# 2 mL clean-up centrifuge tube

**Who and why**
- Food laboratories test extracts for pesticide residues to EN 15662. They need a single-use tube that arrives with its clean-up powder inside.
- The analyst adds 1 mL of acetonitrile extract, shuts the tube, shakes it for 30 s, spins it, then draws off the clean liquid without touching the spent powder.

**Contents**
- 150 mg of dry magnesium sulfate and 25 mg of amine sorbent, ready blended: 0.2 mL in bulk, 0.07 mL of solids.
- Nominal capacity 2 mL below the closed lid, before powder.

**Must fit**
- Rotor holes: 11.0 mm bore, 0.3 mm lead-in, 40 mm clear depth below the top face. The tube hangs from that face.
- Racks: holes up to 11.6 mm, 13.5 mm pitch along a row.
- Pipette tips and the factory's dosing nozzle: 8 mm clear opening.

**Loads and environment**
- 18,000 x g at the tip, in a 45 degree rotor, with the working fill.
- 1 bar inside without leaking or opening.
- 4 to 40 °C, in contact with acetonitrile and water. Nothing may leach into the sample.

**Handling**
- Opens under one thumb at 10 to 30 N; shuts at 50 N or less.
- The lid can't be lost or swapped between samples, and leaves the mouth clear for a pipette when open.
- Opened and shut three times, then discarded.
- Liquid and powder visible from outside; volume readable in 0.5 mL steps.
- A flat area at least 10 mm across for a sample number.

**Volume**
- 2 million filled tubes a year.

**Design reasoning**

## What the spin and the solvent ask for

The rotor sets the outside and the nominal volume sets the inside, so the wall between them is the scarce thing.

At 18,000 x g the acceleration is 176,600 m/s². Tube, powder and extract weigh about 1.1 + 0.18 + 0.78 = 2.06 g. With all of that at the tip's radius, which overstates it, the pull along a 45 degree tube is 0.00206 × 176,600 × 0.707 = 257 N. The tube hangs from the hole's top face, so its neck carries this in tension.

One bar on a 9.2 mm bore pushes the lid with 0.1 × 66 = 6.6 N. That is small beside the opening force, so the thumb, not the vapour, governs the catch.

Acetonitrile attacks polystyrene and polycarbonate. Polypropylene resists it for the minutes needed, and also makes a good living hinge. I choose a medical grade without pigment.

## Choices that compete for the 2 mL

| Question | Chosen | Alternative | Why it loses |
|---|---|---|---|
| Lid | Snap cap on a strap | Loose screw cap | Can be swapped between samples; takes two hands |
| Bottom | Short cone and slim nose, shoulder 12 mm above the tip | Round bottom | Holds about 0.35 mL more, but the powder lies 9 mm wide and under 5 mm deep |
| | | One long cone to 18 mm | Leaves about 1.86 mL |
| Wall | 0.7 to 0.8 mm | 0.9 mm | Costs about 0.1 mL, leaving 1.91 mL |
| Seal | Lip 2.2 mm deep, behind a low bead | Plain plug 4 mm deep | Takes another 0.12 mL |
| Strap | 0.6 mm at the roots, 0.38 mm in the bend | 0.6 mm throughout | Nearly doubles the strain in the same loop |

## A barrel that the rotor backs up

The barrel is 10.8 mm across under the collar, 0.1 mm a side inside the rotor's hole. The skin tapers by only 0.25 degrees, so the gap is still just 0.22 mm a side at the shoulder and the hole can support the wall there.

The wall is 0.8 mm at nose and shoulder, and thins to 0.69 mm at 4.3 mm below the rim. That thinnest ring has 22 mm² of section: 257 / 22 = 12 MPa, against a yield of about 23 MPa at 40 °C. The extract stands 12.3 mm above the shoulder, so in the tilted tube the shoulder's outer side lies (12.3 + 4.5) × 0.707 = 11.9 mm below the surface. At 780 kg/m³ that is 1.6 MPa, and 1.6 × 4.48 / 0.8 gives 9 MPa of hoop stress.

The collar is 13 mm across and 1.7 mm high. A 0.4 mm radius strengthens its root and sits in the hole's lead-in. The flat seat outside that radius has 19 mm², so it bears 14 MPa. The tube reaches 38.9 mm below the seat.

The tapped-down powder fills the nose to about 11 mm above the tip, just below the shoulder. Its top is about 8 mm across. The first millimetre that the pipette stays above it leaves 0.055 mL behind, against 0.063 mL in a round bottom.

Lines at 0.5, 1, 1.5 and 2 mL stand 0.05 mm proud. Engraving them in the mould leaves the wall whole. The top line still clears the rotor's hole by 0.05 mm.

## A lip that seals before the lid lands

The plug is a hollow skirt, 0.35 mm thick at its end, that flares to a 9.44 mm lip. It sits in a 9.20 mm band, so the interference is 0.24 mm. With each diameter held to ±0.07 mm, it stays between 0.10 and 0.38 mm. The seal is radial and doesn't depend on how hard the lid's rim meets the collar.

A bead above the band narrows the bore to 9.04 mm. The lip squeezes past it by 0.2 mm a side and springs out below: that is the snap. The bead's 22 degree underside bears on the ramp behind the lip and holds the lid down. The mouth opens to 10.04 mm at the rim, which centres a plug that arrives tilted.

A solid tab reaches 2.7 mm beyond the collar, opposite the strap. Lifting there peels the front of the lip out first.

## A strap that bends in the middle

The bend has a 1 mm outside radius. At 0.38 mm thick its surface strain is 0.19 / 0.81 = 23%, which a polypropylene hinge can take; at 0.6 mm it would be 43%. The roots are about four times as stiff as the middle, since stiffness goes with thickness cubed, so most of the fold stays in the middle. The strap is moulded flat, with the lid 180 degrees open.

## One shot, three stripped undercuts

| Piece | Material | Process | What it asks of the shape |
|---|---|---|---|
| Tube, with half the strap | PP medical | Injection moulding | Even wall; 0.5 degrees of draft on the core; gentle ramps at bead and band |
| Cap, with the other half | PP medical | Same shot, filled through the strap | Plug hollow open to a pin; no weld line in the bend |
| Powder, 175 mg | Magnesium sulfate and sorbent | Bought blended | Wide mouth; grains kept off the seal |

Two million a year from 32 cavities is 62,500 shots, or about 174 hours at 10 s each. That suits one hardened tool.

Lip, bead and band are undercuts. The lip is 9.44 mm across against 9.04 mm at its neck, or 4.2%. The widest bore below the bead is 9.39 mm against 9.04 mm, or 3.9%. Both can be stripped from the steel while warm. The pin in the plug's hollow draws back first, so that the lip has room to spring inward. The volume lines also catch the cavity, but only by 0.05 mm on gentle slopes, and slip out as the barrel shrinks.

## From mould to pouch

1. Mould with the lid open, strip and inspect.
2. Stand the tube in a nest and remove static.
3. Dose the powder below the seal band and check the weight.
4. Fold the lid over and press it home.
5. Check the shut height, and test samples for leaks and spin strength.
6. Seal in dry pouches.

## Verdicts and weak spots

| Target | Verdict |
|---|---|
| 2 mL below the lid | To be tested; 2.01 mL as drawn, but a bore 0.07 mm narrower loses about 0.03 mL and falls short, so the core must be sized to leave 2 mL at the narrowest |
| Rotor hole | Met: 10.85 mm over the volume lines in 11.0, 38.9 mm deep in 40 |
| Rack, 11.6 mm holes at 13.5 mm pitch | Met with the hinge across the row: the 13.0 mm collar hangs on the hole's face, though neighbours may touch when off centre; loop and tab span 20.3 mm the other way |
| 8 mm opening | Met, 9.04 mm |
| 18,000 x g | To be tested; 12 MPa in the neck by the sum above, which leaves out bending at the collar's root: the seat bears about 1 mm outside the wall's middle, and that has to be worked out first |
| 1 bar | To be tested; the catch is estimated to hold 30 N at its loosest, against 6.6 N |
| Solvent, 4 to 40 °C, leaching | To be tested on the chosen grade |
| Opening 10 to 30 N | To be tested; estimated at 20 N |
| Shutting at 50 N or less | To be tested; estimated at 35 N |
| Captive lid, clear of the mouth | Met when held back, at up to 180 degrees |
| Three openings | To be tested |
| Visible contents | To be tested; unpigmented polypropylene is milky |
| 0.5 mL steps | To be tested with the visibility; four lines without figures are drawn, and a clearer grade is needed if the level can't be read against them; the powder's solids raise each reading by 0.07 mL |
| 10 mm writing area | Met, 12.6 mm across |

- **Snap forces.** A cruder estimate gives 38 N to open and 63 N to shut, which would miss both targets. First samples must settle it; bead height is the adjustment.
- **Overfilling.** The lip seals 1.4 mm before it is home and sweeps 0.09 mL. Over 1 mL of extract that adds about 0.1 bar. Over 2 mL and the powder only 0.09 mL of air is left, so the pressure rises by 1 bar; such a tube shakes badly and shouldn't be warmed, and the pouch must say so.
- **Dense fills.** Two millilitres at 1.2 g/mL raise the neck to about 21 MPa by the same sum, close to yield, and the collar's root may yield locally. The seat would bear 24 MPa, past yield, so such fills need a lower speed and their own spin test.
- **Open lid.** Nothing latches it open. Let go, it springs to about half open, so the user holds it back while pipetting. At 90 degrees the plug would stand 3.9 mm outside the mouth, but the rest angle is only estimated: measure it on first samples, and add a catch if the lid hangs nearer.

design.py (build123d, millimetres) builds the pieces and their assembly, and ends with product, the parts list, where each made piece names the folder of its shop programs. Its other words: bodies: what moves as one, the first standing still; joins: how the copies of a body hold; joints: a tree, each at 0 in the pose drawn; holds_by: the pair that keeps a setting, or hand, or load; flexible: thin and springy; stops: copies that meet at the end of a range; order: each copy with the way it comes from, and how far; show: about six seconds of the product at work; stands: false if it is held, hung or bolted down; set: formed after fitting; tube: a soft hose that may be pinched shut; flexes: a piece that bends as the hinge; yearly: how many are made in a year; spec: the ratings, loads, sizes and flows of such a product; turn: leaves its place by turning; tolerances: datums, sizes and fits that matter, by piece.

FILE: design.py
"""2 mL snap-cap clean-up tube: one polypropylene moulding, made open and folded shut over its powder."""
from math import pi, radians, sin, tan

from build123d import *


# Tube and Cap are the two ends of one moulding, with nothing glued or welded. The strap runs on
# unbroken; it is drawn parted at its middle so that the cap can swing

# Vessel; heights are from the tip
RIM_Z = 40.6
BARREL_R = 10.8 / 2  # standard 1.5 / 2 mL tube, for the 11.0 hole of a rotor
DRAFT = 0.25  # of the polished skin, nearly parallel so that the rotor's hole backs it down to the shoulder
WALL, BORE_DRAFT = 0.8, 0.5  # at nose and shoulder, where the spin presses hardest; 0.7 higher up
SHOULDER_Z, WAIST_Z, BLEND_R = 12, 7.5, 3
TIP_R, NOSE_ANGLE = 2.3, 12.5
COLLAR_R, COLLAR_H = 13 / 2, 1.7
SEAT_R = 0.4  # under the collar; it lies in the lead-in of the rotor's hole
EDGE_R, CORNER_R, EDGE_DRAFT = 0.2, 0.3, 2
POWDER_ML = 0.2  # bulk of the 175 mg dose

# Volume marks, engraved in the mould, so that they stand proud and leave the wall whole; 2 mL lies under the shut plug
MARKS_ML = (0.5, 1, 1.5, 2)
MARK_W, MARK_H = 0.2, 0.05
MARK_START, MARK_ARC = -80, 40

# Cap
CAP_H, TAB_ANGLE, TAB_R = 1.5, 35, 2.9
PLATE = 1  # inside the plug

# Neck: lead-in, bead and seal band; depths are from the rim
MOUTH_W, MOUTH_DEPTH, MOUTH_R = 0.5, 1.2, 1.5  # lead-in, rounded into the bead's crown
BEAD_DEPTH, BEAD_H, BEAD_RAMP = 1.6, 0.08, 0.2  # its 22 degree underside draws the lip home and holds it
BAND_DEPTH, BAND_RAMP = 2.8, 1.5  # the band thickens the neck to the full wall at the collar's root

# Plug: a short skirt that flares out to its lip
PLUG_DEPTH, PLUG_WALL, PLUG_DRAFT = 2.2, 0.35, 1  # thin, so that it springs under a thumb
LIP_H, LIP_RAMP, LIP_LAND, LIP_EDGE_R = 0.2, 0.6, 0.2, 0.1
SQUEEZE = 0.12  # of the lip in the seal band, a side
SEAL_TOLERANCE = 0.07  # either way on the diameters of lip and band, which leaves 0.1 of interference at least

# Strap: a living hinge between two tapered legs
STRAP_W, ROOT_T, HINGE_T = 3, 0.65, 0.38
LOOP_X, LOOP_H, BEND_R, BEND_ANGLE = 11.1, 1.25, 1, 80
SWING, HELD_OPEN = 180, 150

SEAT_Z = RIM_Z - COLLAR_H
BAND_R = BARREL_R - WALL
LIP_R = BAND_R + SQUEEZE
HOLLOW_R = LIP_R - PLUG_WALL
ROOT_X = COLLAR_R - 2 * EDGE_R
TAB_X = (COLLAR_R - TAB_R) / sin(radians(TAB_ANGLE)) + TAB_R
THUMB_X = (COLLAR_R + TAB_X) / 2


def barrel_r(z):
    return BARREL_R - (SEAT_Z - z) * tan(radians(DRAFT))


def bore_r(z):
    return barrel_r(SHOULDER_Z) - WALL + (z - SHOULDER_Z) * tan(radians(BORE_DRAFT))


def vessel(inset, *neck):
    """Half section of tip, nose and shoulder, lying inset inside the skin, and on through the points of the neck."""
    rise = inset * sin(radians(NOSE_ANGLE))
    with BuildSketch() as section:
        with BuildLine():
            tip = CenterArc((0, TIP_R), TIP_R - inset, -90, 90 - NOSE_ANGLE)
            nose = PolarLine(tip @ 1, WAIST_Z + rise - (tip @ 1).Y, 90 - NOSE_ANGLE, length_mode=LengthMode.VERTICAL)
            Polyline(nose @ 1, (barrel_r(SHOULDER_Z) - inset, SHOULDER_Z + rise), *neck, (0, RIM_Z), tip @ 0)
        make_face()
        fillet(section.vertices().filter_by_position(Axis.Y, WAIST_Z - WALL, SHOULDER_Z + WALL), BLEND_R)
    return section.sketch


def room():
    """The inside of the tube: bore, seal band, bead and lead-in."""
    band_z, bead_z, crown_r = RIM_Z - BAND_DEPTH, RIM_Z - BEAD_DEPTH, BAND_R - BEAD_H
    lead_in = (crown_r, RIM_Z - MOUTH_DEPTH)
    with BuildPart() as inside:
        with BuildSketch(Plane.XZ) as section:
            add(vessel(WALL, (bore_r(band_z - BAND_RAMP), band_z - BAND_RAMP), (BAND_R, band_z),
                       (BAND_R, bead_z - BEAD_RAMP), (crown_r, bead_z), lead_in, (crown_r + MOUTH_W, RIM_Z)))
            fillet(section.vertices().sort_by_distance(lead_in)[0], MOUTH_R)
        revolve(axis=Axis.Z)
    return inside.part


def filled(z):
    """The room inside the tube up to that height."""
    return room().split(Plane.XY.offset(z), Keep.BOTTOM)


def level(ml):
    """Height to which that volume fills the tube, by Newton's method."""
    z = RIM_Z / 2
    for _ in range(6):
        z += (1000 * ml - filled(z).volume) / (pi * bore_r(z) ** 2)
    return round(z, 1)


def folded_strap():
    """Side view of half the strap, from its root to the middle of the bend; the rim lies at 0."""
    with BuildSketch() as side:
        with BuildLine():
            outer = CenterArc((BEND_R - LOOP_X, 0), BEND_R, 180, BEND_ANGLE)
            inner = CenterArc((BEND_R - LOOP_X, 0), BEND_R - HINGE_T, 180, BEND_ANGLE)
            under = TangentArc(outer @ 1, (-ROOT_X, -LOOP_H), tangent=outer % 1)
            over = TangentArc(inner @ 1, (-ROOT_X, ROOT_T - LOOP_H), tangent=inner % 1)
            Line(under @ 1, over @ 1)
            Line(outer @ 0, inner @ 0)
        make_face()
    return side.sketch


def flat_strap():
    """The same half as moulded: straight, and as long as its folded centre line."""
    bend = radians(BEND_ANGLE) * (BEND_R - HINGE_T / 2)
    end = ROOT_X + sum(arc.length for arc in folded_strap().edges().filter_by(GeomType.CIRCLE)) / 2
    with BuildSketch() as side:
        with BuildLine():
            over = TangentArc((bend - end, HINGE_T - LOOP_H), (-ROOT_X, ROOT_T - LOOP_H), tangent=(1, 0))
            Polyline(over @ 1, (-ROOT_X, -LOOP_H), (-end, -LOOP_H), (-end, HINGE_T - LOOP_H), over @ 0)
        make_face()
    return side.sketch


def strap_root(part, outside_z):
    """The corners where the strap has just met collar or cap, but for the one on the loop's outside."""
    return part.edges(Select.NEW).filter_by(lambda edge: abs(edge.center().Z - outside_z) > ROOT_T / 4)


def make_tube(strap=folded_strap):
    marks = [(barrel_r(z), z) for z in map(level, MARKS_ML)]
    with BuildPart() as tube:
        # Collar, barrel and bore
        with BuildSketch(Plane.XY.offset(SEAT_Z)):
            Circle(COLLAR_R)
        extrude(amount=COLLAR_H, taper=EDGE_DRAFT)
        fillet(tube.edges().filter_by(GeomType.CIRCLE), EDGE_R)
        with BuildSketch(Plane.XZ):
            add(vessel(0, (barrel_r(RIM_Z), RIM_Z)))
        revolve(axis=Axis.Z)
        fillet(tube.edges(Select.NEW).sort_by(Axis.Z)[0], SEAT_R)
        add(room(), mode=Mode.SUBTRACT)
        # Volume marks
        with BuildSketch(Plane.XZ.rotated((0, 0, MARK_START))):
            with Locations(marks):
                Polygon((-MARK_H, -MARK_W), (MARK_H, 0), (-MARK_H, MARK_W), align=None)
        revolve(axis=Axis.Z, revolution_arc=MARK_ARC)
        # Lower half of the strap
        with BuildSketch(Plane.XZ):
            with Locations((0, RIM_Z)):
                add(strap())
        extrude(amount=STRAP_W / 2, both=True)
        fillet(strap_root(tube, RIM_Z - LOOP_H), CORNER_R)
    return tube.part


def make_cap(strap=folded_strap):
    """The origin is the middle of the face that lands on the collar."""
    ceiling, slope = CAP_H - PLATE, tan(radians(PLUG_DRAFT))
    neck_r, neck_z = LIP_R - LIP_H, LIP_LAND + LIP_RAMP - PLUG_DEPTH
    with BuildPart() as cap:
        # Plate, drawn out to a solid lift tab
        with BuildSketch(Plane.XY.offset(CAP_H)):
            with BuildLine():
                back = CenterArc((0, 0), COLLAR_R, 90 - TAB_ANGLE, 180 + 2 * TAB_ANGLE)
                FilletPolyline(back @ 1, (COLLAR_R / sin(radians(TAB_ANGLE)), 0), back @ 0, radius=TAB_R)
            make_face()
        extrude(amount=-CAP_H, taper=EDGE_DRAFT)
        fillet(cap.faces().filter_by(Plane.XY).edges(), EDGE_R)
        # Plug: sealing lip, back ramp and neck
        with BuildSketch(Plane.XZ) as plug:
            Polygon((0, 0), (0, -PLUG_DEPTH), (LIP_R, -PLUG_DEPTH), (LIP_R, LIP_LAND - PLUG_DEPTH),
                    (neck_r, neck_z), (neck_r - neck_z * slope, 0), align=None)
            fillet(plug.vertices().sort_by_distance((LIP_R, -PLUG_DEPTH))[0], LIP_EDGE_R)
        revolve(axis=Axis.Z)
        fillet(cap.faces().filter_by(Plane.XY).sort_by(Axis.Z)[1].inner_wires().edges(), CORNER_R)
        # Its hollow, which follows the flare and lets the lip spring
        with BuildSketch(Plane.XZ):
            Polygon((0, ceiling), (0, -PLUG_DEPTH), (HOLLOW_R, -PLUG_DEPTH), (neck_r - PLUG_WALL, neck_z),
                    (neck_r - PLUG_WALL - (ceiling - neck_z) * slope, ceiling), align=None)
        revolve(axis=Axis.Z, mode=Mode.SUBTRACT)
        fillet(cap.faces().filter_by(Plane.XY).sort_by(Axis.Z)[-2].edges(), CORNER_R)
        # Upper half of the strap
        with BuildSketch(Plane.XZ):
            add(strap().mirror(Plane.XZ))
        extrude(amount=STRAP_W / 2, both=True)
        fillet(strap_root(cap, LOOP_H), CORNER_R)
    return cap.part


def make_powder():
    return filled(level(POWDER_ML))


if __name__ == "__main__":
    assembly = Compound(children=[
        make_tube(),  # Tube-1
        make_powder(),  # Powder-1
        Location((0, 0, RIM_Z)) * make_cap(),  # Cap-1
    ])

SEAL, INSIDE_BAR = ["Cap-1", "Tube-1"], 1
SEAL_SIZE = [-SEAL_TOLERANCE, SEAL_TOLERANCE]
HINGE = {"at": [-LOOP_X, 0, RIM_Z], "axis": [0, -1, 0]}
AT_TAB, AT_TOP, AT_COLLAR = [THUMB_X, 0, RIM_Z], [0, 0, RIM_Z + CAP_H], [0, -COLLAR_R, SEAT_Z + COLLAR_H / 2]
product = {
    "name": "2 mL snap-cap clean-up centrifuge tube",
    "yearly": 2000000,
    "pieces": {
        # "set" is the folding of the flat-moulded strap when the filled tube is first shut
        "Tube": {"folder": "tube", "material": "PP medical", "finish": "clear", "set": True},
        # Only the strap and the plug's wall give; plate and tab are stiff
        "Cap": {"folder": "cap", "material": "PP medical", "finish": "clear", "set": True, "flexible": True},
        "Powder": {"bought": "clean-up powder, 150 mg magnesium sulfate and 25 mg PSA", "finish": "white",
                   "material": "mineral powder", "grams": 0.175},
    },
    "bodies": {"tube": ["Tube-1", "Powder-1"], "cap": ["Cap-1"]},
    # The powder lies loose, and the shut cap keeps it in
    "joins": [["Powder-1", "Tube-1", "rests"]],
    # There is no fixed axis: both halves of the strap bend, and the loop rolls so that the plug centres itself.
    # The cap is held only when shut; let go, it springs about half open, and 180 is as moulded, with no stop
    "joints": [{"name": "lid", "type": "hinge", "on": "tube", "moves": "cap", **HINGE,
                "range": [0, SWING], "flexes": "Cap-1", "holds_by": SEAL}],
    "stops": [{"joint": "lid", "at": 0, "between": SEAL}],
    "order": [{"put": ["Tube-1"]},
              # Poured from a dosing nozzle
              {"put": ["Powder-1"], "from": [0, 0, 1], "travel": RIM_Z},
              # The cap is on its strap from the mould on, and is only folded over and pressed home
              {"put": ["Cap-1"], "turn": {**HINGE, "angle": SWING}, "from": [-1, 0, 0], "travel": PLUG_DEPTH}],
    "show": [{"move": {"lid": 20}, "seconds": 1}, {"move": {"lid": HELD_OPEN}, "seconds": 2},
             {"move": {"lid": 20}, "seconds": 2}, {"move": {"lid": 0}, "seconds": 1}],
    "stands": False,
    # Lip and band shrink together in one shot; bead and band are on one core, so the catch keeps its height.
    "tolerances": {
        "Tube": {"datums": [[0, (BARREL_R + COLLAR_R) / 2, RIM_Z]],
                 "features": [{"at": [0, BAND_R, RIM_Z - PLUG_DEPTH], "size": SEAL_SIZE}]},
        "Cap": {"datums": [[0, (BARREL_R + COLLAR_R) / 2, 0]],
                "features": [{"at": [0, LIP_R, (LIP_LAND + LIP_EDGE_R) / 2 - PLUG_DEPTH], "size": SEAL_SIZE}]},
    },
    "spec": {
        # Barrel, collar diameter and length are the standard's; the pointed nose is this tube's own
        "mates": [["Tube-1", "tube 2"]],
        # Shutting it on 2 mL over the powder traps 1 bar; 1.5 mL of extract gives 0.6 bar at 40 C.
        "wetted": SEAL, "meets": ["acetonitrile", "water"], "range_c": [4, 40], "rcf": 18000, "bar": INSIDE_BAR, "grams": 1.1,
        "loads": [{"in": "Tube-1", "bar": INSIDE_BAR},
                  {"on": "Cap-1", "newtons": 25, "way": [0, 0, 1], "at": AT_TAB},
                  {"on": "Cap-1", "newtons": 50, "way": [0, 0, -1], "at": AT_TOP}],
        # The lip presses on the band with about 60 N all round and on the bead with 100 N; friction is 0.3.
        "acts": [
            {"act": "tube into hole", "mate": "tube 2 hole", "from": SEAT_Z, "to": 0, "grip": "Tube-1", "at": AT_COLLAR,
             "curve": [[SEAT_Z, -0.01], [0, -0.01]], "source": "worked"},
            {"act": "snap cap open", "joint": "lid", "from": 0, "to": HELD_OPEN, "grip": "Cap-1", "at": AT_TAB,
             "hold": "Tube-1", "by": [SEAL], "source": "worked",
             "curve": [[0, 0], [0.3, 7], [1.3, 17], [2.2, 20], [3.5, 14], [5, 8], [7, 2], [9, -0.1], [90, 0], [HELD_OPEN, 0.05]]},
            # The last rise is the thumb's push once the cap has landed on the collar.
            {"act": "snap cap close", "joint": "lid", "from": HELD_OPEN, "to": 0, "grip": "Cap-1", "at": AT_TOP,
             "hold": "Tube-1", "by": [SEAL], "source": "worked",
             "curve": [[HELD_OPEN, -0.1], [90, 0], [10, 0.2], [8, 20], [6, 35], [3.5, 27], [1, 5], [0.3, 10], [0, 30]]},
            {"act": "tube from hole", "mate": "tube 2 hole", "from": 0, "to": SEAT_Z, "grip": "Tube-1", "at": AT_COLLAR,
             "curve": [[0, 0.01], [SEAT_Z, 0.01]], "source": "worked"},
        ],
    },
}
